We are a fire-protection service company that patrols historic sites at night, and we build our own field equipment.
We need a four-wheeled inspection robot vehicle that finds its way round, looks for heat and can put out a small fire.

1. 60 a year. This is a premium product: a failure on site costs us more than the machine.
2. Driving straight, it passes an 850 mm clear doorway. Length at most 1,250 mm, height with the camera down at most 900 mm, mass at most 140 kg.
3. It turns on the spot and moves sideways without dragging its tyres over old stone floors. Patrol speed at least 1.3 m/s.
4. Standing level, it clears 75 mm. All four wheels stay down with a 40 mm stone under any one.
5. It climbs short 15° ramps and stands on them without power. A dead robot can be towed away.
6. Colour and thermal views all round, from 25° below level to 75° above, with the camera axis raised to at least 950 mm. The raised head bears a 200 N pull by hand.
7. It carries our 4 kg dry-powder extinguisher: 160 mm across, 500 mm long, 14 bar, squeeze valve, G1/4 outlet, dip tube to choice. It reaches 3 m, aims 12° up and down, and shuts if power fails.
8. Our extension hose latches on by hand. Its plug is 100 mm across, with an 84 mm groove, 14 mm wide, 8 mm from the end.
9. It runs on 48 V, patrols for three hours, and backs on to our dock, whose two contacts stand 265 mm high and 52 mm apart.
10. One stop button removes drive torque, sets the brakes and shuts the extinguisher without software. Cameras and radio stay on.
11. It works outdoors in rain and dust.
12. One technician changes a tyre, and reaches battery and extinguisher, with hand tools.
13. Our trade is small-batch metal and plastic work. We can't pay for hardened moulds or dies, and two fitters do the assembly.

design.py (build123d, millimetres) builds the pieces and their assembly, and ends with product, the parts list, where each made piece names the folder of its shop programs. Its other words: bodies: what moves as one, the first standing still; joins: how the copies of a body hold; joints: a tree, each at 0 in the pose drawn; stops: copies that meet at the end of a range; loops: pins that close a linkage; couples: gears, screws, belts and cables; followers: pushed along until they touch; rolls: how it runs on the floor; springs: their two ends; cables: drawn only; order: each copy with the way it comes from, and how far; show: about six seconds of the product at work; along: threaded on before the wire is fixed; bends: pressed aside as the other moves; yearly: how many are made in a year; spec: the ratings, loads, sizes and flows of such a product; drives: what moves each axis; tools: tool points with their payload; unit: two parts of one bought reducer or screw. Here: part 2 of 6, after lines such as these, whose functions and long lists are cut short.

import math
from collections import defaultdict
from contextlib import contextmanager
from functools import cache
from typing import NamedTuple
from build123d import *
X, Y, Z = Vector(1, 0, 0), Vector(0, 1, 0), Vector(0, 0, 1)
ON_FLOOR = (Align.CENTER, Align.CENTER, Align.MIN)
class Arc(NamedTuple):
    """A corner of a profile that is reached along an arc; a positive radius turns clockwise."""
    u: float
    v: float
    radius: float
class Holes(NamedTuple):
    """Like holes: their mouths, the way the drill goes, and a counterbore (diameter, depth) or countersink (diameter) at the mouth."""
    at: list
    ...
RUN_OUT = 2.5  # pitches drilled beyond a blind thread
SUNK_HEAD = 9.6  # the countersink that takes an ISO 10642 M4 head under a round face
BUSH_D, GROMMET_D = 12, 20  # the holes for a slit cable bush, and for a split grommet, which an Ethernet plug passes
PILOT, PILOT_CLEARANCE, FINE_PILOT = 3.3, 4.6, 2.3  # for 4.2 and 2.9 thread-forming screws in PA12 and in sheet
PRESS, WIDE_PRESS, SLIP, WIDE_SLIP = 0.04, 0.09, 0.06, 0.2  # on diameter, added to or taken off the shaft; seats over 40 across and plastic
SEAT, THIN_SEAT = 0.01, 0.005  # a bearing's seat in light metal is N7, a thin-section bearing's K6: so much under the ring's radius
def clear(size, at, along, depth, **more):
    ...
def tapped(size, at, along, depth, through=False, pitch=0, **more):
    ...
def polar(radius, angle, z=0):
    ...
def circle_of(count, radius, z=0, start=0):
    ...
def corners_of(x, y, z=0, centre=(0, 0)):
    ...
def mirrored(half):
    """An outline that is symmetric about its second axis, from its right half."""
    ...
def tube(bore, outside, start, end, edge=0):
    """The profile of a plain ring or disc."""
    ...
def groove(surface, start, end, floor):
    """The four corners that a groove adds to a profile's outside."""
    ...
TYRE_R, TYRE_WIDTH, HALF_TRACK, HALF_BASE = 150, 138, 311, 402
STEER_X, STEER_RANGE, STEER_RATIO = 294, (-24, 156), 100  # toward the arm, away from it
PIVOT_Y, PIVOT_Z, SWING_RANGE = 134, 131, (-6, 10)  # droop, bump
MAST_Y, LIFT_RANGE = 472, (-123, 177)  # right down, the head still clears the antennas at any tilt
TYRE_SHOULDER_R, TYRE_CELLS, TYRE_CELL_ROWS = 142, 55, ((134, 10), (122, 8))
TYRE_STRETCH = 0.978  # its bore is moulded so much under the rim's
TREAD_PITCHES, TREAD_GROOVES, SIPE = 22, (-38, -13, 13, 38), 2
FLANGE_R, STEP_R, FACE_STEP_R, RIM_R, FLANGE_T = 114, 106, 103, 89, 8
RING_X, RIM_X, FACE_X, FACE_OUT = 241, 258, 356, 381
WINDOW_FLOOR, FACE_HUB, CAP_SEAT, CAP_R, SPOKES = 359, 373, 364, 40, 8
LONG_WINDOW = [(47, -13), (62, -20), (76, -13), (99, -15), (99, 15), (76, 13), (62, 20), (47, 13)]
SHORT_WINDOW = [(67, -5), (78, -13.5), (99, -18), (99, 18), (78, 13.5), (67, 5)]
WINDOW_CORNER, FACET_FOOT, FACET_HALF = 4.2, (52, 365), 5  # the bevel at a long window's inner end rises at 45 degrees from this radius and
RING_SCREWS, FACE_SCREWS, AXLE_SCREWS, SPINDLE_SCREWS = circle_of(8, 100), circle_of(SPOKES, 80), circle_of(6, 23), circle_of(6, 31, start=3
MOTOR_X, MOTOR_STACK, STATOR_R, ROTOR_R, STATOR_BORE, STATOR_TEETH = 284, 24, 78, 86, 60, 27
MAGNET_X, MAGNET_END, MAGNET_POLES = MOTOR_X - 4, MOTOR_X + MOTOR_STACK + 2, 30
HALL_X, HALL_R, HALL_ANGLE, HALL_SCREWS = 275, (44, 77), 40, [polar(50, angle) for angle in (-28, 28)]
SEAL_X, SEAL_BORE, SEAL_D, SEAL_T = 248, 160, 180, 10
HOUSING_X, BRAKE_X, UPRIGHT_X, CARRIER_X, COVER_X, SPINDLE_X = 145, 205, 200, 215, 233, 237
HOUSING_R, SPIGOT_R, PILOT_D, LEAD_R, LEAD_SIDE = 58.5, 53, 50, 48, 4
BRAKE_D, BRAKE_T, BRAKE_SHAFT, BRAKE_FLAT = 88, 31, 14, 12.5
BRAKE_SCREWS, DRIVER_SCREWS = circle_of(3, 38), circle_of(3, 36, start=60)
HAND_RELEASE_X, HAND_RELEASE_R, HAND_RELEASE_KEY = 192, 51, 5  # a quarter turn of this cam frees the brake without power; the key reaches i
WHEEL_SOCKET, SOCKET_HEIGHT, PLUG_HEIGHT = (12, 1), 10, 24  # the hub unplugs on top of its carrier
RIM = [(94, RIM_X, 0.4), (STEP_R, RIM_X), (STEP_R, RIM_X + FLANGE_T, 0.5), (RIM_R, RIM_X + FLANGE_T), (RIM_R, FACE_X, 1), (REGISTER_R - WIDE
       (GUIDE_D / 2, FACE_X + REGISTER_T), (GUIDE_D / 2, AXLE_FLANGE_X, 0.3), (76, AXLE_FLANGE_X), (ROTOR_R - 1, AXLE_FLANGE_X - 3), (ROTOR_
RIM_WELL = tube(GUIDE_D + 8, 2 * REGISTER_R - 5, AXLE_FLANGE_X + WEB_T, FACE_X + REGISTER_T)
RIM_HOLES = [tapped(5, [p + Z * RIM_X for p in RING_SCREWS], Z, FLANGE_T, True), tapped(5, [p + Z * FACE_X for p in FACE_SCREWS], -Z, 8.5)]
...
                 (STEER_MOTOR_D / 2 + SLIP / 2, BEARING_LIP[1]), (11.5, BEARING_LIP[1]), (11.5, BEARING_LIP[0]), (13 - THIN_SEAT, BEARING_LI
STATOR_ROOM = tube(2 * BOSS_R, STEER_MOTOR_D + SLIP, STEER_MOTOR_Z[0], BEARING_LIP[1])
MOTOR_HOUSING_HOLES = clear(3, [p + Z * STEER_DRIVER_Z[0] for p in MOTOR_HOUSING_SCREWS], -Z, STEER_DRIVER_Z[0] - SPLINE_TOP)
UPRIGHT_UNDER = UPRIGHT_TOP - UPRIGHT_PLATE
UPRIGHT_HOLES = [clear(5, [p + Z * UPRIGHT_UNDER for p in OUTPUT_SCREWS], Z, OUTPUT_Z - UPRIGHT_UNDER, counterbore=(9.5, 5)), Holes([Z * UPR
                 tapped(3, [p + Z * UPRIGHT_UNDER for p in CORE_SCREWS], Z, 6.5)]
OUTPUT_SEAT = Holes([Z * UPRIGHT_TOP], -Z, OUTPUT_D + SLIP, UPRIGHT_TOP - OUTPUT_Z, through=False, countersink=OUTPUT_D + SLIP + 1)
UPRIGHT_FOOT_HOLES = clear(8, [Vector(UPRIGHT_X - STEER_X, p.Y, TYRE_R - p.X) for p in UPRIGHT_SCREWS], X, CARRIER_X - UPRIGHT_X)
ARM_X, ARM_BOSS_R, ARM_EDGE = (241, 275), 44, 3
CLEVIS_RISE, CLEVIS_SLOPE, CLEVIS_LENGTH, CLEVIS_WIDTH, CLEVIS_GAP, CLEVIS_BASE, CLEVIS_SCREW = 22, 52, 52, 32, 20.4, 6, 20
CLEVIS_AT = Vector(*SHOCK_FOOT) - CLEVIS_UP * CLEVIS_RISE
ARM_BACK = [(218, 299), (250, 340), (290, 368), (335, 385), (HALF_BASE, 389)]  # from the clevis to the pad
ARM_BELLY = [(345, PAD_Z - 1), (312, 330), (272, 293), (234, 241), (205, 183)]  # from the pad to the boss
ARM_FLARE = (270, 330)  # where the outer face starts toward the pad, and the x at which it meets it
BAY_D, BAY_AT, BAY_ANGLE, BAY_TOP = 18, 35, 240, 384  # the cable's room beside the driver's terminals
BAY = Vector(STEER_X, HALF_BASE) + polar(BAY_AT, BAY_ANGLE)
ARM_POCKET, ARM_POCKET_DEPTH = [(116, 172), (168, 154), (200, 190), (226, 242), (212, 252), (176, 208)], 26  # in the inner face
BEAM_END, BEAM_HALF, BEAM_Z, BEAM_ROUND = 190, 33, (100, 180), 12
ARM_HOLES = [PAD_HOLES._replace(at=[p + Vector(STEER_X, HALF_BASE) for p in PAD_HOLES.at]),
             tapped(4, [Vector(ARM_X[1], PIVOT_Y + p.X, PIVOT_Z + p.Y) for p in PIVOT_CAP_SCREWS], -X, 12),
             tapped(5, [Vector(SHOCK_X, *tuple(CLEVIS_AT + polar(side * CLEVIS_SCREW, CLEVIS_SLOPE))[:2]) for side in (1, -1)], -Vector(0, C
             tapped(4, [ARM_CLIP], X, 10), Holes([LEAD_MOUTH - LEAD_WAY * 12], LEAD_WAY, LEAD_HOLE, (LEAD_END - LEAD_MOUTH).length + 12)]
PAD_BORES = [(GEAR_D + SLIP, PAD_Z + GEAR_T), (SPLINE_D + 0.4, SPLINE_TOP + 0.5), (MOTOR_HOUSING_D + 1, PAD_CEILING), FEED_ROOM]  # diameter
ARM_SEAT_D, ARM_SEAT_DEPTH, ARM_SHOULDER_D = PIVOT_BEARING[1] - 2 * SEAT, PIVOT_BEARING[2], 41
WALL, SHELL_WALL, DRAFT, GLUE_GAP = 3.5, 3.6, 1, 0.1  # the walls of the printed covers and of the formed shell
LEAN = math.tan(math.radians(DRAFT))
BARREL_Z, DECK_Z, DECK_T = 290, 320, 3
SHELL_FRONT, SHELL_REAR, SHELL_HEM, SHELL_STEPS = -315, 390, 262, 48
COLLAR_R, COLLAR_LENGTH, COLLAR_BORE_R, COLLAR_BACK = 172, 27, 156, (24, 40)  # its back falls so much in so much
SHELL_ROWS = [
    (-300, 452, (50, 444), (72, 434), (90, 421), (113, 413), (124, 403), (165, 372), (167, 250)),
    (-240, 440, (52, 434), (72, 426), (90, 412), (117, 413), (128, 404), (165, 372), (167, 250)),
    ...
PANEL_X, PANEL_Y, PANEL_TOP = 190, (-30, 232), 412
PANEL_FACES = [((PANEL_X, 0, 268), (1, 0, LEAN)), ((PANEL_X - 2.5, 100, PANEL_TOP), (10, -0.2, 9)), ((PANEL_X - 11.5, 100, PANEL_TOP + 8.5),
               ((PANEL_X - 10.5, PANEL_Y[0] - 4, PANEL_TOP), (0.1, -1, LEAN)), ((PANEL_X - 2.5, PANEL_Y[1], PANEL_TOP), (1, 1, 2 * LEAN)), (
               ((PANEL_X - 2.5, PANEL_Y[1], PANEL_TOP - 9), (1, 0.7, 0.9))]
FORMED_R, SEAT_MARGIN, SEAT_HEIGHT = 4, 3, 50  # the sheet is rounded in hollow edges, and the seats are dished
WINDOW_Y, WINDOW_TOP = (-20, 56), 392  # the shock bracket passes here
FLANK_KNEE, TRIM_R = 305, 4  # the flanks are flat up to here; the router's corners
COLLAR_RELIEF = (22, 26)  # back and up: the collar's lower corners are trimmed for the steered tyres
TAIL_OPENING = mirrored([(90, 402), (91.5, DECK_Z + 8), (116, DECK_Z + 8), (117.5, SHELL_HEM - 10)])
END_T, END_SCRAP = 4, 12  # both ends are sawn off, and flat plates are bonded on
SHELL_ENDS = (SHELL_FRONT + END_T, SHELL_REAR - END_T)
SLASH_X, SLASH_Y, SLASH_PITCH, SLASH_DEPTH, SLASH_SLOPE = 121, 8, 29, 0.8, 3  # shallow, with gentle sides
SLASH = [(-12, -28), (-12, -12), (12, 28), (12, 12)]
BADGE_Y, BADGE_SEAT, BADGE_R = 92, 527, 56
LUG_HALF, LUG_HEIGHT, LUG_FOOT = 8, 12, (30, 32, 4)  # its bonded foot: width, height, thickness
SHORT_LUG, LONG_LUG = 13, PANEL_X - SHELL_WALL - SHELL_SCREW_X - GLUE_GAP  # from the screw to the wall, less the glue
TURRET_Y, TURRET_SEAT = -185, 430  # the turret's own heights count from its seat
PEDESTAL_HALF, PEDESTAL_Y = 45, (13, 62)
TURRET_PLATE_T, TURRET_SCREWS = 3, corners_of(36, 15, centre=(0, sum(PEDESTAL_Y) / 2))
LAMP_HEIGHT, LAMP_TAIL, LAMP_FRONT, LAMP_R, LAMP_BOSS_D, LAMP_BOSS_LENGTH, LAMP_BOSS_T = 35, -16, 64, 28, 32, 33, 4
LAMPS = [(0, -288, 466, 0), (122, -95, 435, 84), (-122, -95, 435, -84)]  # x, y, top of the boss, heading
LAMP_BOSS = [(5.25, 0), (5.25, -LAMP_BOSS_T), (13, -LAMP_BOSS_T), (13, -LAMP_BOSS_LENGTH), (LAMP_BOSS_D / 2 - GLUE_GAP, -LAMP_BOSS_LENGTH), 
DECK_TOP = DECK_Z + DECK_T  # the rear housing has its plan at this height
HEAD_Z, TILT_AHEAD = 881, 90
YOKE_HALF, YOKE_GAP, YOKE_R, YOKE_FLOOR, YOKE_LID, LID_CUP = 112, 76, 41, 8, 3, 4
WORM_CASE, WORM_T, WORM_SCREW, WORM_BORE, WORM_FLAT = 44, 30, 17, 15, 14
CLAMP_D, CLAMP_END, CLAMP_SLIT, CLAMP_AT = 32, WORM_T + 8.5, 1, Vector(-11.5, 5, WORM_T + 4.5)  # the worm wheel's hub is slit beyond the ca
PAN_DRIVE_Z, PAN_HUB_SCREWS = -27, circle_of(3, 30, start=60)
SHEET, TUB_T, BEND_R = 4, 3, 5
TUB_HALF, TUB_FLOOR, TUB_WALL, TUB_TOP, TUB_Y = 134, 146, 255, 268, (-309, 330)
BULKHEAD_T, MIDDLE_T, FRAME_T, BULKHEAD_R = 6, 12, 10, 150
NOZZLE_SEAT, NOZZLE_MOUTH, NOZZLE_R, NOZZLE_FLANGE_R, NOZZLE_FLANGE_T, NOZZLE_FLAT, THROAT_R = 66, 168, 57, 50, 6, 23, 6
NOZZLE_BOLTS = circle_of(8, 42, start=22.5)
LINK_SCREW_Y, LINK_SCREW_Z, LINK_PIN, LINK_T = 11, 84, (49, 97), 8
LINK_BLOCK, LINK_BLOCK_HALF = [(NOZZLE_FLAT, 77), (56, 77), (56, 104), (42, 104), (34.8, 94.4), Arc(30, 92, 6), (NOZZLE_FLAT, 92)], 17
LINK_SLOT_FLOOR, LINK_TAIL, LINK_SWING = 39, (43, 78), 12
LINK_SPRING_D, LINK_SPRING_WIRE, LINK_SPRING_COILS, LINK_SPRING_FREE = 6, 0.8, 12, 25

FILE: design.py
LINK_BLOCK_HOLES = [clear(5, [Vector(56, y, LINK_SCREW_Z) for y in (LINK_SCREW_Y, -LINK_SCREW_Y)], -X, 56 - NOZZLE_FLAT), Holes([Vector(LINK_PIN[0], LINK_BLOCK_HALF, LINK_PIN[1])], -Y, 5.1, 2 * LINK_BLOCK_HALF),
                    Holes([Vector(NOZZLE_FLAT, 0, LINK_SCREW_Z)], X, LINK_SPRING_D + 0.5, LINK_SLOT_FLOOR - NOZZLE_FLAT)]
LINK = [LINK_TAIL, (53, LINK_TAIL[1]), (57, 91), (69, 128), (69, 156), (86, 168), (81, 175), (NOZZLE_R, 161), (NOZZLE_R, 153.5), (52, 153.5), (43, 144.5), (43, 140), (59, 140), (59, 129), (LINK_TAIL[0], 104)]
LINK_HOLE = Holes([Vector(*LINK_PIN)], Z, 5.1, LINK_T)
CARRIER_TAIL, HOSE_THREAD, FITTING = -24, (13.16, 1.337), 25  # G1/4, and the length of a hose fitting
NOZZLE_CARRIER = [(THROAT_R - 0.1, CARRIER_TAIL, 0.8), (25, CARRIER_TAIL, 1), (25, NOZZLE_SEAT - 10), (NOZZLE_FLANGE_R, NOZZLE_SEAT - 10, 0.5), (NOZZLE_FLANGE_R, NOZZLE_SEAT, 0.5), (12, NOZZLE_SEAT, 0.5),
                  (12, NOZZLE_SEAT - 5.5), (THROAT_R - 0.1, NOZZLE_SEAT - 5.5)]
NOZZLE_CARRIER_HOLES = [tapped(5, [p + Z * NOZZLE_SEAT for p in NOZZLE_BOLTS], -Z, 10, True), tapped(HOSE_THREAD[0], [Z * CARRIER_TAIL], Z, 12, True, HOSE_THREAD[1]),
                        *(Holes([X * side * 25], X * -side, d, 15, through=False, reamed=True) for side, d in ((1, 10), (-1, 9.97))), tapped(5, [Vector(16, 25)], -Y, 22, True)]

# ---------------------------------------------------------------- mast, about its own axis

CRADLE_HALF, CRADLE_Y, CRADLE_WALL, CRADLE_FLANGE_X, CRADLE_FLANGE_Y = 62, (TUB_Y[1] + FRAME_T, 528), 300, 92, 398
CRADLE_FLOOR = BEAM_Z[0] + 3  # the mast stands as low as the ground clearance lets it, so that at full lift its guides are two tube diameters apart
DECK_SCREWS = corners_of(81, 52, DECK_TOP, (0, 464))
RADIO_AT, SOUNDER_AT, UNIT_SCREWS = Vector(120, 474), Vector(-120, 474), [Y * 18, Y * -18]
FOOT_Z, FOOT_HALF, FOOT_Y, FOOT_SPIGOT, FOOT_SCREW_Y = (136, 152), CRADLE_HALF - SHEET - 0.2, (-126, CRADLE_Y[1] - MAST_Y), 173, (-108, 40)
OUTER_TUBE_D, OUTER_TUBE_WALL, OUTER_TUBE_TOP = 100, 3, 621  # stock tube
INNER_TUBE_D, INNER_TUBE_WALL, INNER_TUBE_Z = 65, 4, (324, 770)
TUBE_BORE_R, MAST_BORE_R = OUTER_TUBE_D / 2 - OUTER_TUBE_WALL - 0.2, INNER_TUBE_D / 2 - INNER_TUBE_WALL - 0.2  # what goes into each tube
COLLAR_TOP, KEY_Z, KEY_D, KEY_GROOVE = 630, 605, 5, 2.2
GROOVE_Z = (KEY_Z - LIFT_RANGE[1] - KEY_D / 2, INNER_TUBE_Z[1] - 3)
FOOT_SCREW_Z, FOOT_SCREW_ANGLES, COLLAR_SCREW_ANGLES, MAST_SCREW_ANGLES, MAST_SCREW_Z = FOOT_Z[1] + 9, (90, 210, 330), (60, 120), (45, 225), (INNER_TUBE_Z[0] + 10, INNER_TUBE_Z[1] - 11)
STANDPIPE_X, STANDPIPE_D, SCREW_TOP, SCREW_LEAD = 22, 8, 530, 4
STANDPIPE_BEND, STANDPIPE_LEG, CHANNEL_LENGTH = 24, 48, 66  # its foot lies in a channel on top of the mast's foot, so the head's cable never comes near the gears
STANDPIPE_Z = FOOT_Z[1] - STANDPIPE_D / 2
PIPE_BUSH = (5.1, 5, 2)  # keeps the cable off each end's edge: bore, shank, collar
GEAR_MODULE, GEAR_TEETH, GEAR_Z, GEAR_HUB, GEAR_SET_Z, MOTOR_SEAT, MOTOR_SCREWS = 1.5, 56, (122, 132), 110, 116, FOOT_Z[1], circle_of(4, 17.5, start=45)
LIFT_MOTOR_Y, MOTOR_PILOT, THRUST_Z, THRUST_SEAT_D = -GEAR_MODULE * GEAR_TEETH, 25, FOOT_Z[1] - 8, 28 - 2 * SEAT
# Lowering the mast pulls the screw up: three washers lap over the thrust bearing's outer ring, and the screw's flat ends in a shoulder under the gear's set screw
RETAINING_WASHER, RETAINING_HOLES, SCREW_FLAT = (4.3, 12, 1), tapped(4, circle_of(3, 18, FOOT_Z[1], 60), -Z, 11), (GEAR_SET_Z - 3, GEAR_Z[0])
GEAR_BLANK = [(5, GEAR_HUB, 0.4), (14, GEAR_HUB, 0.5), (14, GEAR_Z[0]), (GEAR_MODULE * (GEAR_TEETH / 2 + 1), GEAR_Z[0]), (GEAR_MODULE * (GEAR_TEETH / 2 + 1), GEAR_Z[1]), (8, GEAR_Z[1]), (8, THRUST_Z, 0.3), (5, THRUST_Z, 0.4)]
GEAR_RELIEF = tube(20, 72, GEAR_Z[0] + 4, GEAR_Z[1])
GEAR_SET_HOLE = tapped(5, [Vector(14, 0, GEAR_SET_Z)], -X, 10, True)
FOOT_HOLES = clear(4, [p + Vector(0, LIFT_MOTOR_Y, MOTOR_SEAT) for p in MOTOR_SCREWS], -Z, MOTOR_SEAT - FOOT_Z[0])
CRADLE_COVER_Z, COVER_SCREWS = (CRADLE_FLOOR + 8, DECK_Z - 4), [Vector(side * 30, sum(FOOT_Z) / 2) for side in (1, -1)]  # water runs out under the cover
TONGUE_X, TONGUE_WIDTH = 48, 14  # the cover's two tongues stand in slots of the deck
DRAIN_WAY = Vector(1, 0, 0.85).normalized()  # from beside the gear up into the outer tube
FOOT_CROSS_HOLES = [tapped(5, [Vector(p.X, FOOT_Y[1], p.Y) for p in COVER_SCREWS], -Y, 12), Holes([Vector(-50, 0, FOOT_Z[0]) - DRAIN_WAY * 3], DRAIN_WAY, 4, 31),
                    *(tapped(5, [Vector(side * FOOT_HALF, y, sum(FOOT_Z) / 2) for y in FOOT_SCREW_Y], X * -side, 12) for side in (1, -1)),
                    *(tapped(5, [polar(TUBE_BORE_R, angle, FOOT_SCREW_Z)], polar(-1, angle), 12, True) for angle in FOOT_SCREW_ANGLES)]
OUTER_TUBE_HOLES = [clear(5, [polar(OUTER_TUBE_D / 2, angle, z)], polar(-1, angle), OUTER_TUBE_WALL + 0.5) for angles, z in ((FOOT_SCREW_ANGLES, FOOT_SCREW_Z), (COLLAR_SCREW_ANGLES, KEY_Z)) for angle in angles]
INNER_TUBE_HOLES = [clear(4, [polar(INNER_TUBE_D / 2, angle, z)], polar(-1, angle), INNER_TUBE_WALL + 0.5, countersink=SUNK_HEAD) for z in MAST_SCREW_Z for angle in MAST_SCREW_ANGLES]
SLIDE_PLAY = 0.2  # on the radius: acetal grows and shrinks more than the tubes
# Spring plungers in collar and piston take up that play toward one side. Each row presses with 100 N; at full lift they hold 13 N m, where the head's weight and the wheels' full pull ask 8
PLUNGER_ANGLES, PLUNGER_LENGTH, PLUNGER_TIP, PISTON_PLUNGER_Z, COLLAR_PLUNGER_Z = (225, 255, 285, 315), 12, 1.5, 305, 615
COLLAR_NECK_R, SCRAPER_T, SCRAPER_SCREWS = 44, 5, circle_of(4, 39)
MAST_COLLAR = [(INNER_TUBE_D / 2 + SLIDE_PLAY, KEY_Z - 14, 1), (TUBE_BORE_R, KEY_Z - 14, 1), (TUBE_BORE_R, OUTER_TUBE_TOP), (49, OUTER_TUBE_TOP), (49, OUTER_TUBE_TOP + 3), (COLLAR_NECK_R, OUTER_TUBE_TOP + 3),
               (COLLAR_NECK_R, COLLAR_TOP), (INNER_TUBE_D / 2 + SLIDE_PLAY, COLLAR_TOP, 0.5)]
COLLAR_HOLES = [*(tapped(5, [polar(TUBE_BORE_R, angle, KEY_Z)], polar(-1, angle), 16, True) for angle in COLLAR_SCREW_ANGLES),
                *(Holes([Vector(side * TUBE_BORE_R, 0, KEY_Z)], X * -side, KEY_D - 0.03, 16, reamed=True) for side in (1, -1)),
                *(tapped(8, [polar(TUBE_BORE_R, angle, COLLAR_PLUNGER_Z)], polar(-1, angle), 16, True) for angle in PLUNGER_ANGLES), tapped(3, [p + Z * COLLAR_TOP for p in SCRAPER_SCREWS], -Z, 9)]
SCRAPER = [(INNER_TUBE_D / 2 + SLIDE_PLAY, 0, 0.5), (47, 0), (47, SCRAPER_T, 1), (INNER_TUBE_D / 2 + SLIDE_PLAY, SCRAPER_T)]
SCRAPER_HOLES = clear(3, [p + Z * SCRAPER_T for p in SCRAPER_SCREWS], -Z, SCRAPER_T)
PISTON_R, PISTON_Z, NUT_D, NUT_SCREWS = OUTER_TUBE_D / 2 - OUTER_TUBE_WALL - SLIDE_PLAY, (FOOT_SPIGOT - LIFT_RANGE[0], INNER_TUBE_Z[0] + 20), 24, [Y * 17, Y * -17]
SKIRT_R, NUT_Z, MAGNET_Z = 33.5, INNER_TUBE_Z[0] - 10, 315
PISTON = [(SKIRT_R, PISTON_Z[0], 0.5), (PISTON_R, PISTON_Z[0], 1), (PISTON_R, INNER_TUBE_Z[0], 1), (MAST_BORE_R, INNER_TUBE_Z[0]), (MAST_BORE_R, PISTON_Z[1], 0.5), (NUT_D / 2 + 0.05, PISTON_Z[1], 0.5),
          (NUT_D / 2 + 0.05, NUT_Z, 0.5), (SKIRT_R, NUT_Z)]
# The plungers go into the skirt from inside, and the key reaches each through the hole opposite
PISTON_HOLES = [tapped(4, [p + Z * NUT_Z for p in NUT_SCREWS], Z, 14), Holes([Vector(STANDPIPE_X, 0, PISTON_Z[1])], -Z, STANDPIPE_D + 0.6, PISTON_Z[1] - NUT_Z),
                Holes([Vector(0, PISTON_R, MAGNET_Z)], -Y, 5.8, 3.5, through=False), *(tapped(4, [polar(MAST_BORE_R, angle, MAST_SCREW_Z[0])], polar(-1, angle), 17, True) for angle in MAST_SCREW_ANGLES),
                *(tapped(8, [polar(PISTON_R, angle, PISTON_PLUNGER_Z)], polar(-1, angle), 14, True) for angle in PLUNGER_ANGLES),
                *(Holes([polar(-PISTON_R, angle, PISTON_PLUNGER_Z)], polar(1, angle), 6, 14) for angle in PLUNGER_ANGLES)]
NECK_R, POST_Z, POST_SCREWS, PAN_HUB_Z = 36.5, 778, circle_of(4, 32), (810, HEAD_Z - YOKE_R)
MAST_CAP = [(17, INNER_TUBE_Z[1] - 20, 2), (MAST_BORE_R, INNER_TUBE_Z[1] - 20, 0.8), (MAST_BORE_R, INNER_TUBE_Z[1]), (NECK_R, INNER_TUBE_Z[1], 0.5), (NECK_R, POST_Z, 0.5), (17, POST_Z, 0.5)]
MAST_CAP_HOLES = [tapped(4, [p + Z * POST_Z for p in POST_SCREWS], -Z, POST_Z - INNER_TUBE_Z[1], True), *(tapped(4, [polar(MAST_BORE_R, angle, MAST_SCREW_Z[1])], polar(-1, angle), 12, True) for angle in MAST_SCREW_ANGLES)]
PAN_DRIVE_TOP, POST_TOP, POST_THREAD = HEAD_Z + PAN_DRIVE_Z + WORM_T, HEAD_Z + PAN_DRIVE_Z + CLAMP_END + 0.5, (PAN_HUB_Z[1] + 1, PAN_HUB_Z[1] + 13)
PAN_POST = [(4, POST_Z - 3, 1), (17 - SLIP / 2, POST_Z - 3, 0.5), (17 - SLIP / 2, POST_Z), (NECK_R, POST_Z, 0.5), (NECK_R, POST_Z + 6, 0.5), (27.5, POST_Z + 6), (27.5, PAN_HUB_Z[0] - 2, 0.5), (13, PAN_HUB_Z[0] - 2),
            (13, PAN_HUB_Z[0]), (10, PAN_HUB_Z[0]), (10, POST_THREAD[1], 0.8), (WORM_BORE / 2 - 0.02, POST_THREAD[1]), (WORM_BORE / 2 - 0.02, POST_TOP, 0.5), (4, POST_TOP, 0.3)]
POST_HOLES, POST_FLAT = clear(4, [p + Z * (POST_Z + 6) for p in POST_SCREWS], -Z, 6), (POST_THREAD[1] + 0.5, POST_TOP)
POST_FLUTES, POST_FLUTE_D = circle_of(len(POST_SCREWS), 31, POST_Z + 6), 14  # the neck is fluted over each screw
PAN_HUB = [(21 - SEAT, PAN_HUB_Z[0], 0.5), (30, PAN_HUB_Z[0]), (NECK_R, PAN_HUB_Z[0] + 9), (NECK_R, PAN_HUB_Z[1], 0.5), (21 - SEAT, PAN_HUB_Z[1], 0.5), (21 - SEAT, PAN_HUB_Z[1] - 12), (18.5, PAN_HUB_Z[1] - 12), (18.5, PAN_HUB_Z[0] + 12),
           (21 - SEAT, PAN_HUB_Z[0] + 12)]
PAN_HUB_HOLES = tapped(4, [p + Z * PAN_HUB_Z[1] for p in PAN_HUB_SCREWS], -Z, 12)

# ---------------------------------------------------------------- standard parts

CAP_HEADS = {3: (5.5, 2.5), 4: (7, 3), 5: (8.5, 4), 6: (10, 5), 8: (13, 6)}  # diameter, key
BUTTON_HEADS = {3: (5.7, 1.65, 2), 4: (7.6, 2.2, 2.5), 5: (9.5, 2.75, 3), 6: (10.5, 3.3, 4), 8: (14, 4.4, 5)}  # diameter, height, key
PAN_HEADS = {2.9: (5.5, 2.4), 4.2: (8, 3.5)}
BEARINGS = {"6005": (25, 32, 47, 12), "6004": (20, 27, 42, 12), "6001": (12, 17.1, 28, 8), "6802": (15, 17.9, 24, 5), "6803": (17, 19.9, 26, 5)}  # bore, inner ring, outside, width

# ---------------------------------------------------------------- features


def path(profile):
    """A closed profile as (u, v, radius) points. A corner (u, v, c) is chamfered by c."""
    points = []
    for before, corner, after in zip([profile[-1], *profile], profile, [*profile[1:], profile[0]]):
        if isinstance(corner, Arc):
            points.append(tuple(corner))
        elif len(corner) == 2:
            points.append((*corner, 0))
        else:
            here = Vector(*corner[:2])
            for other in (before, after):
                point = here + (Vector(*other[:2]) - here).normalized() * corner[2]
                points.append((point.X, point.Y, 0))
    return points


def outline(profile, plane=Plane.XY, radius=0):
    """The sketch of a closed profile, with all corners rounded if a radius is given."""
    points = path(profile)
    with BuildSketch(plane) as sketch:
        with BuildLine():
            for start, end in zip([points[-1], *points], points):
                if end[2]:
                    RadiusArc(start[:2], end[:2], end[2])
                else:
                    Line(start[:2], end[:2])
        make_face()
        if radius:
            fillet(sketch.vertices(), radius)
    return sketch.sketch


def turned(profile, mode=Mode.ADD):
    """Revolves a profile of (radius, z) about Z."""
    revolve(outline(profile, Plane.XZ), Axis.Z, mode=mode)


def block(xs, ys, zs, mode=Mode.ADD):
    with Locations((sum(xs) / 2, sum(ys) / 2, sum(zs) / 2)):
        Box(abs(xs[1] - xs[0]), abs(ys[1] - ys[0]), abs(zs[1] - zs[0]), mode=mode)


def prism(sketch, way, mode=Mode.ADD):
    extrude(sketch, amount=way.length, dir=way.normalized(), mode=mode)


def rods(at, along, d, length, mode=Mode.ADD):
    with Locations(*(Plane(point, z_dir=along) for point in at)):
        Cylinder(d / 2, length, align=ON_FLOOR, mode=mode)


def drill(*groups):
    for holes in groups:
        if holes.countersink:
            height = min(holes.countersink / 2, holes.depth + 1)
            with Locations(*(Plane(point - holes.along, z_dir=holes.along) for point in holes.at)):
                Cone(holes.countersink / 2 + 1, holes.countersink / 2 + 1 - height, height, rotation=(0, 0, 30), align=ON_FLOOR, mode=Mode.SUBTRACT)
        rods(holes.at, holes.along, holes.d, holes.depth, Mode.SUBTRACT)
        if holes.pitch and not holes.through:
            rods(holes.at, holes.along, holes.d - holes.pitch, holes.depth + RUN_OUT * holes.pitch, Mode.SUBTRACT)
        if holes.counterbore:
            rods(holes.at, holes.along, *holes.counterbore, Mode.SUBTRACT)


def bore(*groups):
    """Holes of a bought unit: plain to their depth."""
    for holes in groups:
        rods(holes.at, holes.along, holes.d, holes.depth, Mode.SUBTRACT)


def flatted(d, across, start, end, mode=Mode.ADD):
    """A round shaft or hole along Z with one flat, on its +X side."""
    with BuildSketch(Plane.XY.offset(start)) as section:
        Circle(d / 2)
        with Locations((across, 0)):
            Rectangle(d, d, mode=Mode.SUBTRACT)
    prism(section.sketch, Z * (end - start), mode)


def inset(points, by):
    """The corners of a clockwise polygon, moved inward."""
    corners, moved = [Vector(*p) for p in points], []
    for before, here, after in zip([corners[-1], *corners], corners, [*corners[1:], corners[0]]):
        first, second = ((here - before).normalized().cross(Z), (after - here).normalized().cross(Z))
        point = here + (first + second) * (by / (1 + first.dot(second)))
        moved.append((point.X, point.Y))
    return moved


def rectangle(xs, ys):
    return [(xs[0], ys[0]), (xs[0], ys[1]), (xs[1], ys[1]), (xs[1], ys[0])]


def drafted(plan, start, end, way=1, wall=0, mode=Mode.ADD):
    """A clockwise plan raised from start to end. With way 1 it narrows, as a boss or core does; with -1 it widens, as a seat does."""
    loft([outline(inset(plan, way * (wall + (z - start) * LEAN)), Plane.XY.offset(z)) for z in (start, end)], ruled=True, mode=mode)


def cones(at, d, length, mode=Mode.ADD):
    """Drafted rounds that widen from d, upward or, if the length is negative, downward."""
    with Locations(*(Plane(point, z_dir=Z * length) for point in at)):
        Cone(d / 2, d / 2 + abs(length) * LEAN, abs(length), align=ON_FLOOR, mode=mode)


# ---------------------------------------------------------------- wheel and hub motor; Z runs out along the axle


def make_tyre():
    """Airless, with two rows of cells through it."""
    half = TYRE_WIDTH / 2
    lip, step_r, face_r, bed = (radius * TYRE_STRETCH for radius in (FLANGE_R, STEP_R, FACE_STEP_R, RIM_R))
    seat = [(lip, FACE_OUT - FLANGE_T), (face_r, FACE_OUT - FLANGE_T), (face_r, FACE_X), (bed, FACE_X), (bed, RIM_X + FLANGE_T), (step_r, RIM_X + FLANGE_T), (step_r, RING_X + FLANGE_T), (lip, RING_X + FLANGE_T)]
    crown = [(lip, -half), (TYRE_SHOULDER_R - 2, -half), Arc(TYRE_SHOULDER_R + 4, 8 - half, -9), Arc(TYRE_SHOULDER_R + 4, half - 8, -467), Arc(TYRE_SHOULDER_R - 2, half, -9), (lip, half)]
    step = 2 * math.pi * TYRE_R / TREAD_PITCHES
    # sipes of one pitch: (angle in pitches, depth of the floor, from and to as (along the tread, across it))
    sipes = [(k / 3 + (side > 0) / 6, 2.5, (0, side * 13), (-side * 4, side * 2)) for k in range(3) for side in (1, -1)]
    sipes += [(k / 3, 6.5, (-3, side * 38), (4, side * 68)) for k in range(3) for side in (1, -1)]
    for side in (1, -1):
        sipes += [((side > 0) / 2, 4, (-step / 2, 26 * side - 11), (step / 2 - 6, 26 * side + 8)), ((side > 0) / 2 + 0.4, 4, (5, 26 * side - 12), (-5, 26 * side + 12))]
    cutters = []
    for turn, depth, start, end in sipes:
        a, b = Vector(*start), Vector(*end)
        middle, angle = (a + b) / 2, math.degrees(math.atan2(b.Y - a.Y, b.X - a.X))
        cutter = Pos(TYRE_R - depth + 5, middle.X, middle.Y) * Rot(angle, 0, 0) * Solid.make_box(10, (b - a).length, SIPE, Plane((-5, -(b - a).length / 2, -SIPE / 2)))
        cutters += [Rot(0, 0, (k + turn) * 360 / TREAD_PITCHES) * cutter for k in range(TREAD_PITCHES)]
    with BuildPart() as tyre:
        turned([*crown, *((r, x - HALF_TRACK) for r, x in seat)])
        for across in TREAD_GROOVES:
            turned(tube(2 * TYRE_R - 14, 2 * TYRE_R + 2, across - 1.3, across + 1.3), Mode.SUBTRACT)
        for k, (radius, d) in enumerate(TYRE_CELL_ROWS):
            rods(circle_of(TYRE_CELLS, radius, -half, k * 180 / TYRE_CELLS), Z, d, TYRE_WIDTH, Mode.SUBTRACT)
        add(cutters, mode=Mode.SUBTRACT)
    return tyre.part


def make_rim():
    with BuildPart() as rim:
        turned(RIM)
        turned(RIM_WELL, Mode.SUBTRACT)
        drill(*RIM_HOLES, WEB_HOLES, JACK_HOLES)
    return rim.part


def ring_recess():
    """One of the eight sunk fields of the inner ring; the ribs between them carry the screws."""
    inner, outer, _, rib = RING_RECESS
    first, last = rib, 360 / len(RING_SCREWS) - rib
    flat = lambda point: (point.X, point.Y)
    return outline([flat(polar(inner, first)), flat(polar(outer, first)), Arc(*flat(polar(outer, last)), -outer), flat(polar(inner, last)), Arc(*flat(polar(inner, first)), inner)][1:], Plane.XY.offset(RING_X), 3.5)


def make_inner_ring():
    with BuildPart() as ring:
        turned(INNER_RING)
        for k in range(len(RING_SCREWS)):
            prism(ring_recess().rotate(Axis.Z, k * 360 / len(RING_SCREWS)), Z * RING_RECESS[2], Mode.SUBTRACT)
        drill(RING_HOLES)
    return ring.part


def face_windows():
    """A long window between two spokes, and the short one in a spoke's fork."""
    floor = Plane.XY.offset(WINDOW_FLOOR)
    return [outline(LONG_WINDOW, floor, WINDOW_CORNER), outline(SHORT_WINDOW, floor.rotated((0, 0, 180 / SPOKES)), WINDOW_CORNER)]


def window_facet():
    radius, foot = FACET_FOOT
    with BuildPart() as facet:
        with BuildSketch(Plane.XY.offset(foot + 1)):
            with Locations((radius, 0)):
                SlotCenterToCenter(2 * FACET_HALF, 2, rotation=90)
        extrude(amount=9, taper=-45)
    return facet.part


def make_wheel_face():
    with BuildPart() as face:
        turned(WHEEL_FACE)
        for k in range(SPOKES):
            for window in face_windows():
                prism(window.rotate(Axis.Z, k * 360 / SPOKES), Z * (FACE_OUT - WINDOW_FLOOR), Mode.SUBTRACT)
        with PolarLocations(0, SPOKES):
            add(window_facet(), mode=Mode.SUBTRACT)
        drill(FACE_HOLES)
    return face.part


def make_hub_cap():
    with BuildPart() as cap:
        turned(HUB_CAP)
    return cap.part

def make_spindle():
    with BuildPart() as spindle:
        turned(SPINDLE)
        drill(SPINDLE_HOLES)
    return spindle.part


def make_axle():
    with BuildPart() as axle:
        turned(AXLE)
        block((BRAKE_FLAT - BRAKE_SHAFT / 2, 10), (-10, 10), AXLE_FLAT, Mode.SUBTRACT)
        drill(AXLE_HOLES)
    return axle.part


def make_axle_spacer():
    with BuildPart() as spacer:
        turned(AXLE_SPACER)
    return spacer.part


def make_motor_cover():
    with BuildPart() as cover:
        turned(MOTOR_COVER)
        drill(*COVER_HOLES)
    return cover.part


def make_brake_housing():
    with BuildPart() as housing:
        turned(BRAKE_HOUSING)
        drill(*HOUSING_HOLES, RELEASE_ACCESS)
    return housing.part


def lead_window():
    with BuildSketch(Plane.XY.offset(BRAKE_X)) as window:
        with Locations((-LEAD_R - 1, 0)):
            RectangleRounded(16, 18, 6.5)
    return window.sketch


def make_hub_carrier():
    with BuildPart() as carrier:
        with BuildSketch(Plane.XY.offset(CARRIER_X)) as plate:
            Circle(HOUSING_R + 2.5)
            with Locations((-TAB_TOP / 2, 0)):
                RectangleRounded(TAB_TOP, 2 * TAB_HALF, 4)
            fillet([v for v in plate.vertices() if -50 < v.X < -30], 12)
        extrude(amount=COVER_X - CARRIER_X)
        rods([Z * BRAKE_X], Z, 2 * SPIGOT_R - 0.1, CARRIER_X - BRAKE_X)
        turned(CARRIER_RELIEF, Mode.SUBTRACT)
        drill(Holes([Z * BRAKE_X], Z, CARRIER_BORE, COVER_X - BRAKE_X), Holes([Z * COVER_X], -Z, PILOT_D, 4))
        prism(lead_window(), Z * (COVER_X - BRAKE_X), Mode.SUBTRACT)
        drill(*CARRIER_HOLES, *CARRIER_CROSS_HOLES)
    return carrier.part


def make_hub_stator():
    stack = (MOTOR_X, MOTOR_X + MOTOR_STACK)
    with BuildPart() as stator:
        turned([(STATOR_BORE / 2, stack[0]), (37, stack[0]), (37, stack[0] + 9), (54, stack[0] + 9), (54, stack[0]), (60, stack[0]), (60, stack[1]), (54, stack[1]), (54, stack[1] - 11), (37, stack[1] - 11),
                (37, stack[1]), (STATOR_BORE / 2, stack[1])])
        with Locations(Z * (sum(stack) / 2)):
            with PolarLocations(67, STATOR_TEETH):
                Box(15, 12, MOTOR_STACK + 12)  # coil
            with PolarLocations(STATOR_R - 2.5, STATOR_TEETH):
                Box(4, 15, MOTOR_STACK)  # pole shoe
        rods([p + Z * (HALL_X + 1.6) for p in HALL_SCREWS], Z, 7, stack[0] + 10 - HALL_X)
        bore(STATOR_THREADS)
    return stator.part


STATOR_THREADS = tapped(3, [p + Z * (HALL_X + 1.6) for p in HALL_SCREWS], Z, 9)


def make_magnet_ring():
    with BuildPart() as ring:
        turned(tube(2 * ROTOR_R - 8, 2 * ROTOR_R - 0.06, MAGNET_X, MAGNET_END))
        with Locations(Z * ((MAGNET_X + MAGNET_END) / 2)):
            with PolarLocations(STATOR_R + 2.7, MAGNET_POLES):
                Box(3.4, 14, MAGNET_END - MAGNET_X - 2)
    return ring.part


def make_hall_board():
    inner, outer = HALL_R
    flat = lambda radius, angle: tuple(polar(radius, angle))[:2]
    with BuildPart() as board:
        prism(outline([flat(outer, -HALL_ANGLE), Arc(*flat(outer, HALL_ANGLE), -outer), flat(inner, HALL_ANGLE), Arc(*flat(inner, -HALL_ANGLE), inner)]), Z * 1.6)
        drill(Holes(HALL_SCREWS, Z, 3.2, 1.6))
    return board.part


def make_wheel_seal():
    lip, case = SEAL_BORE / 2, SEAL_D / 2
    with BuildPart() as seal:
        turned([(lip + 1, 0), (case + 0.1, 0), (case + 0.1, SEAL_T), (case - 2, SEAL_T), (case - 2, 2), (lip + 2.5, 2), (lip + 1.5, 8), (lip - 0.2, 7)])
    return seal.part


BRAKE_HOLES = clear(5, [p + Z * (BRAKE_X - BRAKE_T) for p in BRAKE_SCREWS], Z, BRAKE_T, counterbore=(9.5, 10))
BRAKE_THREADS = tapped(3, [p + Z * (BRAKE_X - BRAKE_T) for p in DRIVER_SCREWS], Z, 9)


def make_brake_body():
    with BuildPart() as brake:
        turned([(12, BRAKE_X - BRAKE_T), (BRAKE_D / 2, BRAKE_X - BRAKE_T, 1), (BRAKE_D / 2, BRAKE_X), (18, BRAKE_X), (18, BRAKE_X - 3), (33, BRAKE_X - 3), (33, BRAKE_X - 9.4), (12, BRAKE_X - 9.4)])
        rods([Vector(0, -HAND_RELEASE_R, HAND_RELEASE_X)], Y, 2 * HAND_RELEASE_KEY, HAND_RELEASE_R - BRAKE_D / 2 + 1)
        with BuildSketch(Plane.XZ.offset(HAND_RELEASE_R)), Locations((0, HAND_RELEASE_X)):
            RegularPolygon(HAND_RELEASE_KEY / 2, 6, major_radius=False)
        extrude(amount=-HAND_RELEASE_KEY, mode=Mode.SUBTRACT)
        bore(BRAKE_THREADS)
        drill(BRAKE_HOLES)
    return brake.part


def make_brake_disc():
    with BuildPart() as disc:
        turned([(0, BRAKE_X - 20), (11, BRAKE_X - 20), (11, BRAKE_X - 9.2), (32, BRAKE_X - 9.2), (32, BRAKE_X - 3.2), (0, BRAKE_X - 3.2)])
        flatted(BRAKE_SHAFT, BRAKE_FLAT + 0.03, BRAKE_X - 21, BRAKE_X, Mode.SUBTRACT)
    return disc.part


DRIVER_X = BRAKE_X - BRAKE_T - 4  # the board's face toward the brake
DRIVER_HOLES = clear(3, [p + Z * (DRIVER_X - 2) for p in DRIVER_SCREWS], Z, 6)


def make_wheel_driver():
    with BuildPart() as driver:
        turned(tube(0, 86, DRIVER_X - 2, DRIVER_X))
        rods([p + Z * DRIVER_X for p in DRIVER_SCREWS], Z, 7, 4)
        block((-3, 3), (-3, 3), (DRIVER_X, DRIVER_X + 2.5))  # encoder chip, 1.5 from the axle's magnet
        for y in (-30, 30):
            rods([Vector(-4, y * 0.6, DRIVER_X - 2)], -Z, 13, 18)
        with Locations(Vector(22, 0, DRIVER_X - 3)), GridLocations(9, 9, 2, 3):
            Box(6, 7, 2)  # bridge
        block((-51.5, -38), (-9, 9), (DRIVER_X - 2, DRIVER_X))
        block((-51.5, -44.6), (-9, 9), (DRIVER_X, DRIVER_X + 10))  # sockets for the supply and the motor
        drill(DRIVER_HOLES)
    return driver.part


def make_wheel_socket():
    """Z points up from the carrier's tab."""
    with BuildPart() as receptacle:
        with BuildSketch():
            RegularPolygon(7, 6, major_radius=False)
        extrude(amount=3)
        turned([(0, -8), (WHEEL_SOCKET[0] / 2, -8, 0.6), (WHEEL_SOCKET[0] / 2, SOCKET_HEIGHT, 0.6), (0, SOCKET_HEIGHT)])
    return receptacle.part


def make_wheel_plug():
    with BuildPart() as plug:
        turned([(WHEEL_SOCKET[0] / 2, 3.5), (7.5, 3.5, 0.5), (7.5, 13), (6, 13), (6, PLUG_HEIGHT - 4), (4, PLUG_HEIGHT), (0, PLUG_HEIGHT), (0, SOCKET_HEIGHT), (WHEEL_SOCKET[0] / 2, SOCKET_HEIGHT)])
    return plug.part


# ---------------------------------------------------------------- steering; Z is the steering axis


def make_upright():
    inner, face = UPRIGHT_X - STEER_X, CARRIER_X - STEER_X
    with BuildPart() as upright:
        side = [(inner, UPRIGHT_FOOT), (face, UPRIGHT_FOOT), (face, UPRIGHT_UNDER - GUSSET[1]), (face + GUSSET[0], UPRIGHT_UNDER), (-30, UPRIGHT_UNDER), (-30, UPRIGHT_TOP), (inner, UPRIGHT_TOP)]
        with BuildSketch(Plane.XZ) as leg:
            add(outline(side))
            fillet([v for v in leg.vertices() if (round(v.X), round(v.Y)) in side[2:4]], 10)
        extrude(amount=UPRIGHT_HALF, both=True)
        neck = TYRE_R + TAB_TOP + 14
        with BuildSketch(Plane.YZ.offset(inner)) as foot:
            add(outline(mirrored([(TAB_HALF, UPRIGHT_FOOT), (TAB_HALF, TYRE_R + TAB_TOP), (UPRIGHT_HALF, neck), (UPRIGHT_HALF, neck + 8)])))
            fillet([v for v in foot.vertices() if round(v.Y) == neck], 10)
        extrude(amount=face - inner)
        with BuildSketch(Plane.XY.offset(UPRIGHT_UNDER)) as plate:
            Circle(UPRIGHT_DISC_R)
            with Locations((inner / 2, 0)):
                Rectangle(-inner, 2 * UPRIGHT_HALF)
            fillet([v for v in plate.vertices() if inner < v.X < 0], 10)
        extrude(amount=UPRIGHT_PLATE)
        block((inner, inner + UPRIGHT_LEDGE[0]), (-UPRIGHT_HALF, UPRIGHT_HALF), (UPRIGHT_TOP - UPRIGHT_LEDGE[1], UPRIGHT_TOP), Mode.SUBTRACT)
        drill(OUTPUT_SEAT, *UPRIGHT_HOLES, UPRIGHT_FOOT_HOLES)
    return upright.part


def make_steering_shaft():
    with BuildPart() as shaft:
        turned(STEERING_SHAFT)
    return shaft.part


def make_motor_housing():
    """It centres the upper bearing, the stator and the driver on the reducer.."""
    with BuildPart() as housing:
        turned(MOTOR_HOUSING)
        turned(STATOR_ROOM, Mode.SUBTRACT)
        block((BOSS_R, MOTOR_HOUSING_D), (-TERMINAL_HALF - 0.1, TERMINAL_HALF + 0.1), (TERMINAL_Z, PAD_CEILING), Mode.SUBTRACT)
        drill(MOTOR_HOUSING_HOLES)
    return housing.part


GEAR_THREADS = [tapped(8, [p + Z * (PAD_Z + GEAR_T) for p in PAD_SCREWS], -Z, GEAR_T, True), tapped(3, [p + Z * SPLINE_TOP for p in MOTOR_HOUSING_SCREWS], -Z, 8)]
OUTPUT_THREADS = tapped(5, [p + Z * OUTPUT_Z for p in OUTPUT_SCREWS], Z, 11)
ROLLER_Z, CUP_FLOOR = (PAD_Z + 1, PAD_Z + 8), WAVE_Z[0] - 1


def make_gear_ring():
    """Circular spline and outer ring of the crossed-roller bearing."""
    race = OUTPUT_D / 2 + 0.05
    with BuildPart() as ring:
        turned([(race, PAD_Z), (GEAR_D / 2, PAD_Z), (GEAR_D / 2, PAD_Z + GEAR_T, 0.5), (SPLINE_D / 2, PAD_Z + GEAR_T), (SPLINE_D / 2, SPLINE_TOP, 0.5), (SPLINE_BORE / 2, SPLINE_TOP), (SPLINE_BORE / 2, CUP_FLOOR + 0.2), (race, CUP_FLOOR + 0.2),
                *groove(race, ROLLER_Z[1] + 0.05, ROLLER_Z[0] - 0.05, race + 4)])
        bore(*GEAR_THREADS)
    return ring.part


def make_gear_output():
    """Flexspline and inner ring of the crossed-roller bearing."""
    race, cup, seat = OUTPUT_D / 2, WAVE_D[1] / 2 + 0.05, STEER_BEARING_Z[0]
    with BuildPart() as output:
        turned([(11.5, OUTPUT_Z), (race, OUTPUT_Z, 0.5), *groove(race, *ROLLER_Z, race + 4), (race, CUP_FLOOR), (cup + 0.75, CUP_FLOOR), (cup + 0.75, WAVE_Z[1]), (cup, WAVE_Z[1]),
                (cup, seat + 5), (13 - THIN_SEAT, seat + 5), (13 - THIN_SEAT, seat), (11.5, seat)])
        bore(OUTPUT_THREADS)
    return output.part


def make_wave_generator():
    with BuildPart() as generator:
        turned(tube(*WAVE_D, *WAVE_Z))
    return generator.part


def make_steering_stator():
    with BuildPart() as stator:
        turned(tube(STEER_MOTOR_D - 6, STEER_MOTOR_D, *STEER_MOTOR_Z))
        with Locations(Z * (sum(STEER_MOTOR_Z) / 2)), PolarLocations(BOSS_R + 4.5, 12):
            Box(8, 6.5, STEER_MOTOR_Z[1] - STEER_MOTOR_Z[0] - 1)  # coil
        with Locations(Z * (sum(STEER_ROTOR_Z) / 2)), PolarLocations(STEER_ROTOR_D / 2 + 1.5, 12):
            Box(2, 6, STEER_ROTOR_Z[1] - STEER_ROTOR_Z[0])  # pole shoe
    return stator.part


def make_steering_rotor():
    with BuildPart() as rotor:
        turned(tube(STEER_ROTOR_BORE, STEER_ROTOR_D, *STEER_ROTOR_Z))
    return rotor.part


def make_encoder_ring():
    with BuildPart() as ring:
        turned(tube(STEER_ROTOR_BORE, 26, *ENCODER_Z))
    return ring.part


STEER_DRIVER_HOLES = clear(3, [p + Z * STEER_DRIVER_Z[1] for p in MOTOR_HOUSING_SCREWS], -Z, STEER_DRIVER_Z[1] - STEER_DRIVER_Z[0])


def make_steering_driver():
    under, top = STEER_DRIVER_Z
    with BuildPart() as driver:
        turned(tube(CORE_SLEEVE[1] + 0.5, STEER_DRIVER_D, under, top))
        with Locations(Z * (top + 0.5)), PolarLocations(24, 6, 30):
            Box(6, 5, 1)  # bridge
        block(FEED_X, (-FEED_HALF, FEED_HALF), (top, top + FEED_HEIGHT))
        block((-13, -9), (-2, 2), (ENCODER_Z[1] + 1, under))  # reads the encoder ring
        block((STEER_MOTOR_D / 2 + 1, STEER_DRIVER_D / 2 - 1), (-TERMINAL_HALF, TERMINAL_HALF), (TERMINAL_Z + 0.5, under))
        drill(STEER_DRIVER_HOLES)
    return driver.part


CORE_HOLES = clear(3, [p + Z * (UPRIGHT_UNDER - CORE_FLANGE[2]) for p in CORE_SCREWS], Z, CORE_FLANGE[2])
SPOUT_Z, SLEEVE_TOP = UPRIGHT_UNDER - CORE_BEND, STEER_DRIVER_Z[0] + 1


def make_core_sleeve():
    """It keeps the cores off the fast shaft, and its top runs in the driver's hole. The lead's jacket is potted into its spout.."""
    with BuildPart() as sleeve:
        with BuildSketch(Plane.XY.offset(UPRIGHT_UNDER)):
            SlotOverall(*CORE_FLANGE[:2], rotation=90)
        extrude(amount=-CORE_FLANGE[2])
        with BuildLine(Plane.XZ) as middle:
            FilletPolyline((0, SLEEVE_TOP), (0, SPOUT_Z), (SPOUT_X, SPOUT_Z), radius=CORE_BEND)
        for d, mode in zip(reversed(CORE_SLEEVE), (Mode.ADD, Mode.SUBTRACT)):
            with BuildSketch(Plane.XY.offset(SLEEVE_TOP)):
                Circle(d / 2)
            sweep(path=middle.wire(), mode=mode)
        chamfer(sleeve.edges().group_by(Axis.Z)[-1], 0.4)
        drill(CORE_HOLES)
    return sleeve.part


# ---------------------------------------------------------------- suspension


@cache
def arm_casting():
    """The left rear arm as cast."""
    pivot, flat = Vector(PIVOT_Y, PIVOT_Z), polar(CLEVIS_LENGTH / 2 + 3, CLEVIS_SLOPE)
    with BuildPart() as dome:
        turned([(0, PAD_Z), (PAD_R, PAD_Z), (PAD_R, PAD_EDGE), Arc(0, PAD_CROWN, -134)])
    with BuildPart() as arm:
        with BuildSketch(Plane.YZ.offset(ARM_X[0])):
            with BuildLine():
                boss = CenterArc(pivot, ARM_BOSS_R, 165, 170)
                Spline(boss @ 0, (118, 192), CLEVIS_AT - flat, tangents=(-(boss % 0), flat))
                Line(CLEVIS_AT - flat, CLEVIS_AT + flat)
                Spline(CLEVIS_AT + flat, *ARM_BACK, tangents=(flat, X))
                Polyline(ARM_BACK[-1], (HALF_BASE, PAD_Z + 1), (ARM_BELLY[0][0] + 24, PAD_Z + 1))
                Spline((ARM_BELLY[0][0] + 24, PAD_Z + 1), *ARM_BELLY, boss @ 1, tangents=(-X, -(boss % 1)))
            make_face()
        extrude(amount=ARM_FLARE[1] - ARM_X[0])
        meet = HALF_BASE - math.sqrt((PAD_R - 1) ** 2 - (ARM_FLARE[1] - STEER_X) ** 2)
        flare = Vector(ARM_FLARE[1] - ARM_X[1], meet - ARM_FLARE[0])
        plan = [(ARM_X[0], 0), (ARM_X[1], 0), (ARM_X[1], ARM_FLARE[0]), Arc(ARM_FLARE[1], meet, flare.length ** 2 / (2 * flare.X)), (STEER_X, HALF_BASE - 25), (ARM_X[0] + 14, HALF_BASE - 12), (ARM_X[0], HALF_BASE - 20)]
        prism(outline(plan), Z * 400, Mode.INTERSECT)
        fillet([edge for edge in arm.edges() if edge.bounding_box().size.Y > ARM_EDGE and edge.bounding_box().min.Y < meet - 1], ARM_EDGE)
        add(Pos(STEER_X, HALF_BASE) * dome.part)
        prism(outline(ARM_POCKET, Plane.YZ.offset(ARM_X[0]), 5), X * ARM_POCKET_DEPTH, Mode.SUBTRACT)
    return arm.part


@cache
def make_swing_arm():
    with BuildPart() as arm:
        add(arm_casting())
        for d, top in PAD_BORES:
            rods([Vector(STEER_X, HALF_BASE, PAD_Z)], Z, d, top - PAD_Z, Mode.SUBTRACT)
        rods([BAY + Z * PAD_Z], Z, BAY_D, BAY_TOP - PAD_Z, Mode.SUBTRACT)
        for x, way in zip(ARM_X, (X, -X)):
            drill(Holes([Vector(x, PIVOT_Y, PIVOT_Z)], way, ARM_SEAT_D, ARM_SEAT_DEPTH, countersink=(ARM_SEAT_D + 1) * (way.X < 0)))
        drill(Holes([Vector(ARM_X[0], PIVOT_Y, PIVOT_Z)], X, ARM_SHOULDER_D, ARM_X[1] - ARM_X[0]), *ARM_HOLES)
    return arm.part


# ---------------------------------------------------------------- shell


def shell_section(y, wall):
    """Where a facet slopes along the shell's length, its wall is that much thicker in the section."""
    here, ahead, behind = ([Vector(*p) for p in [(0, crown), *half]] for _, crown, *half in map(shell_row, (y, y - 1, y + 1)))
    chords = [(b - a).normalized() for a, b in zip(here, here[1:])]
    arc_end = chords[0].rotate(Axis.Z, -chords[0].get_angle(X))
    points = []
    for p, a, b, *facets in zip(here, ahead, behind, [X, arc_end, *chords[1:]], [X, *chords[1:], chords[-1]]):
        (first, m), (second, n) = ((way.cross(Z), wall * math.hypot(1, (b - a).dot(way.cross(Z)) / 2)) for way in facets)
        mitre = (first + second) * ((m + n) / 2 / (1 + first.dot(second)))
        points.append(p + mitre + (first - second) * ((m - n) / 2 / (1.001 - first.dot(second))))
    crown, edge, foot, valley, *shoulder, bend, hem = points
    blend = (valley + (foot - valley) * 0.35, valley, valley + (shoulder[0] - valley) * 0.15)
    knee, low = (hem + (bend - hem) * ((z - hem.Y) / (bend.Y - hem.Y)) for z in (FLANK_KNEE, SHELL_HEM - 12 - wall))
    plane, across = Plane.XZ.offset(-y), lambda p: Vector(-p.X, p.Y)
    with BuildSketch(plane) as section:
        with BuildLine():
            Polyline(edge, foot, blend[0])
            Bezier(*blend)
            Polyline(blend[-1], *shoulder)
            Bezier(shoulder[-1], bend, knee)
            Line(knee, low)
            mirror(about=Plane.YZ)
            ThreePointArc(across(edge), crown, edge)
            Line(low, across(low))
        make_face()
    return section.face().moved(Location(plane))


def shell_row(y):
    """The row at any station, on curves that pass through the given rows and never overshoot them."""
    rows = [(station, crown, *(size for corner in half for size in corner)) for station, crown, *half in SHELL_ROWS]
    rates = [[(v - u) / (b[0] - a[0]) for u, v in zip(a, b)] for a, b in zip(rows, rows[1:])]
    slopes = [rates[0], *([2 * p * q / (p + q) if p * q > 0 else 0 for p, q in zip(a, b)] for a, b in zip(rates, rates[1:])), rates[-1]]
    k = sum(row[0] < y for row in rows[1:-1])
    span = rows[k + 1][0] - rows[k][0]
    t = (y - rows[k][0]) / span
    _, crown, *sizes = (a + (b - a) * t * t * (3 - 2 * t) + span * t * (1 - t) * (p * (1 - t) - q * t) for a, b, p, q in zip(rows[k], rows[k + 1], slopes[k], slopes[k + 1]))
    return y, crown, *zip(sizes[::2], sizes[1::2])


@cache
def shell_loft(wall):
    first, last = SHELL_ROWS[0][0], SHELL_REAR + END_SCRAP
    return Solid.make_loft([shell_section(first + (last - first) * k / SHELL_STEPS, wall).outer_wire() for k in range(SHELL_STEPS + 1)])


def flank_panel(wall):
    """The raised panel on the left flank, with its ledge and bevels."""
    with BuildPart() as panel:
        block((135, 200), (PANEL_Y[0] - 50, PANEL_Y[1] + 90), (SHELL_HEM - 10 - wall, PANEL_TOP + 50))
        for at, way in PANEL_FACES:
            split(bisect_by=Plane(at, z_dir=way).offset(-wall), keep=Keep.BOTTOM)
    return panel.part


def horseshoe(radius, y):
    """A section of the collar: round about the barrel's axis, with drafted legs."""
    knee, low = polar(radius, DRAFT) + Y * BARREL_Z, SHELL_HEM - 15
    foot = knee.X + (knee.Y - low) * LEAN
    return outline([(foot, low), (knee.X, knee.Y), Arc(-knee.X, knee.Y, -radius), (-foot, low)], Plane.XZ.offset(-y))


def slashes(wall):
    """Three sunk fields on each shoulder, with sloping sides that the sheet can follow."""
    with BuildPart() as fields:
        for k in range(3):
            at, normal = shell_loft(0).find_intersection_points(Axis((SLASH_X, SLASH_Y + k * SLASH_PITCH, 600), -Z))[0]
            shoulder = Plane(at, x_dir=Y.cross(normal), z_dir=normal).offset(-wall)
            loft([outline(inset(SLASH, -SLASH_SLOPE * (up + 0.4) - 0.1 * wall), shoulder.offset(up)) for up in (-1.4, 0.6)], ruled=True)
        add(shell_loft(wall + SLASH_DEPTH), mode=Mode.SUBTRACT)
        mirror(about=Plane.YZ)
    return fields.part


def dish(floor, rim):
    """A seat that is sunk into the shell, from the sketches of its floor and of its rim."""
    with BuildPart() as seat:
        loft([floor, rim], ruled=True)
        fillet(seat.edges().group_by(Axis.Z)[0], FORMED_R)
    return seat.solid()


@cache
def shell_seats():
    """For the turret and the top cap."""
    half, (front, rear) = PEDESTAL_HALF + SEAT_MARGIN, (TURRET_Y + y for y in PEDESTAL_Y)
    pedestal = [outline(rectangle((-half - up, half + up), (front - SEAT_MARGIN - up, rear + SEAT_MARGIN + up / 2)), Plane.XY.offset(TURRET_SEAT + up), 6 + up) for up in (0, SEAT_HEIGHT)]
    cap = [Pos(0, BADGE_Y, BADGE_SEAT + up) * Face(Wire.make_circle(BADGE_R + SEAT_MARGIN + up)) for up in (0, SEAT_HEIGHT)]
    return dish(*pedestal), dish(*cap)


@cache
def shell_body(wall):
    """All that the formed sheet encloses before its ends are sawn off: to its outside, or with a wall to its inside."""
    radius, step, low = COLLAR_R - wall, SHELL_FRONT + COLLAR_LENGTH - 0.28 * wall, SHELL_HEM - 8 - wall
    with BuildPart() as body:
        add(shell_loft(wall))
        add([flank_panel(wall), flank_panel(wall).mirror(Plane.YZ)])
        fillet([seam for seam in body.edges(Select.NEW) if seam.center().Z > SHELL_HEM], FORMED_R + wall)
        loft([horseshoe(radius, SHELL_FRONT - END_SCRAP), horseshoe(radius, step), horseshoe(radius - COLLAR_BACK[0], step + COLLAR_BACK[1])], ruled=True)
        drafted(rectangle((-220, 220), (SHELL_FRONT - END_SCRAP + 1, SHELL_REAR + END_SCRAP - 1)), low, 560, mode=Mode.INTERSECT)
        add([slashes(wall), *(seat.offset_3d(None, wall) if wall else seat for seat in shell_seats())], mode=Mode.SUBTRACT)
    return body.part


def shell_trims(side):
    """What is routed out of a flank of the formed shell: the window and the collar's corner, each a sketch and its way through the wall."""
    low, (back, up) = SHELL_HEM - 10, COLLAR_RELIEF
    corner = [(SHELL_FRONT - 10, low), (SHELL_FRONT - 10, SHELL_HEM + up * (back + 10) / back), (SHELL_FRONT + back * (up + 10) / up, low)]
    return [(outline(rectangle(WINDOW_Y, (low, WINDOW_TOP)), Plane.YZ.offset(side * (PANEL_X + 3)), TRIM_R), X * -side * 14), (outline(corner, Plane.YZ.offset(side * (COLLAR_R + 3))), X * -side * 22)]


SHELL_HOLES = [Holes([p + Vector(0, TURRET_Y, TURRET_SEAT) for p in TURRET_SCREWS], -Z, PILOT_CLEARANCE, SHELL_WALL + 0.5), Holes([Vector(0, TURRET_Y + sum(PEDESTAL_Y) / 2, TURRET_SEAT)], -Z, GROMMET_D + 2, SHELL_WALL + 0.5),
               Holes([Vector(x, y, top + 3) for x, y, top, _ in LAMPS], -Z, LAMP_BOSS_D, LAMP_BOSS_LENGTH + 5)]

def make_shell():
    with BuildPart() as shell:
        add(shell_body(0))
        add(shell_body(SHELL_WALL), mode=Mode.SUBTRACT)
        block((-200, 200), SHELL_ENDS, (SHELL_HEM, 560), Mode.INTERSECT)
        for sketch, way in shell_trims(1) + shell_trims(-1):
            prism(sketch, way, Mode.SUBTRACT)
        drill(*SHELL_HOLES)
    return shell.part


def make_collar_ring():
    """It closes the shell's front end round the nose."""
    with BuildPart() as ring:
        turned(tube(2 * COLLAR_BORE_R, 2 * COLLAR_R, 0, END_T))
        split(bisect_by=Plane.ZX.offset(SHELL_HEM + COLLAR_RELIEF[1] - BARREL_Z))
    return ring.part


def make_tail_panel():
    """It closes the shell's rear end round the rear housing."""
    end = SHELL_ENDS[1]
    with BuildPart() as panel:
        prism(Plane.XZ.offset(-end).to_local_coords(shell_section(end, 0)), Z * END_T)
        split(bisect_by=Plane.ZX.offset(SHELL_HEM))
        prism(outline(TAIL_OPENING), Z * END_T, Mode.SUBTRACT)
    return panel.part


def make_lamp_boss():
    with BuildPart() as boss:
        turned(LAMP_BOSS)
    return boss.part


def make_lug(reach):
    """Bonded to the shell's wall, on its +X side, while it is screwed to a jig of the tub's flanges."""
    width, height, thickness = LUG_FOOT
    wall = lambda z, by=0: (reach - by - z * LEAN, z)
    with BuildPart() as lug:
        prism(outline([wall(0, thickness), wall(0), wall(height), wall(height, thickness)], Plane.XZ.offset(-width / 2)), Y * -width)
        prism(outline([(-7, 0), wall(0, 1), wall(height - 4, 1), (6, LUG_HEIGHT), (-7, LUG_HEIGHT)], Plane.XZ.offset(-LUG_HALF)), Y * -2 * LUG_HALF)
        drill(Holes([Z * 0], Z, 6, LUG_HEIGHT))
    return lug.part


def make_short_lug():
    return make_lug(SHORT_LUG)
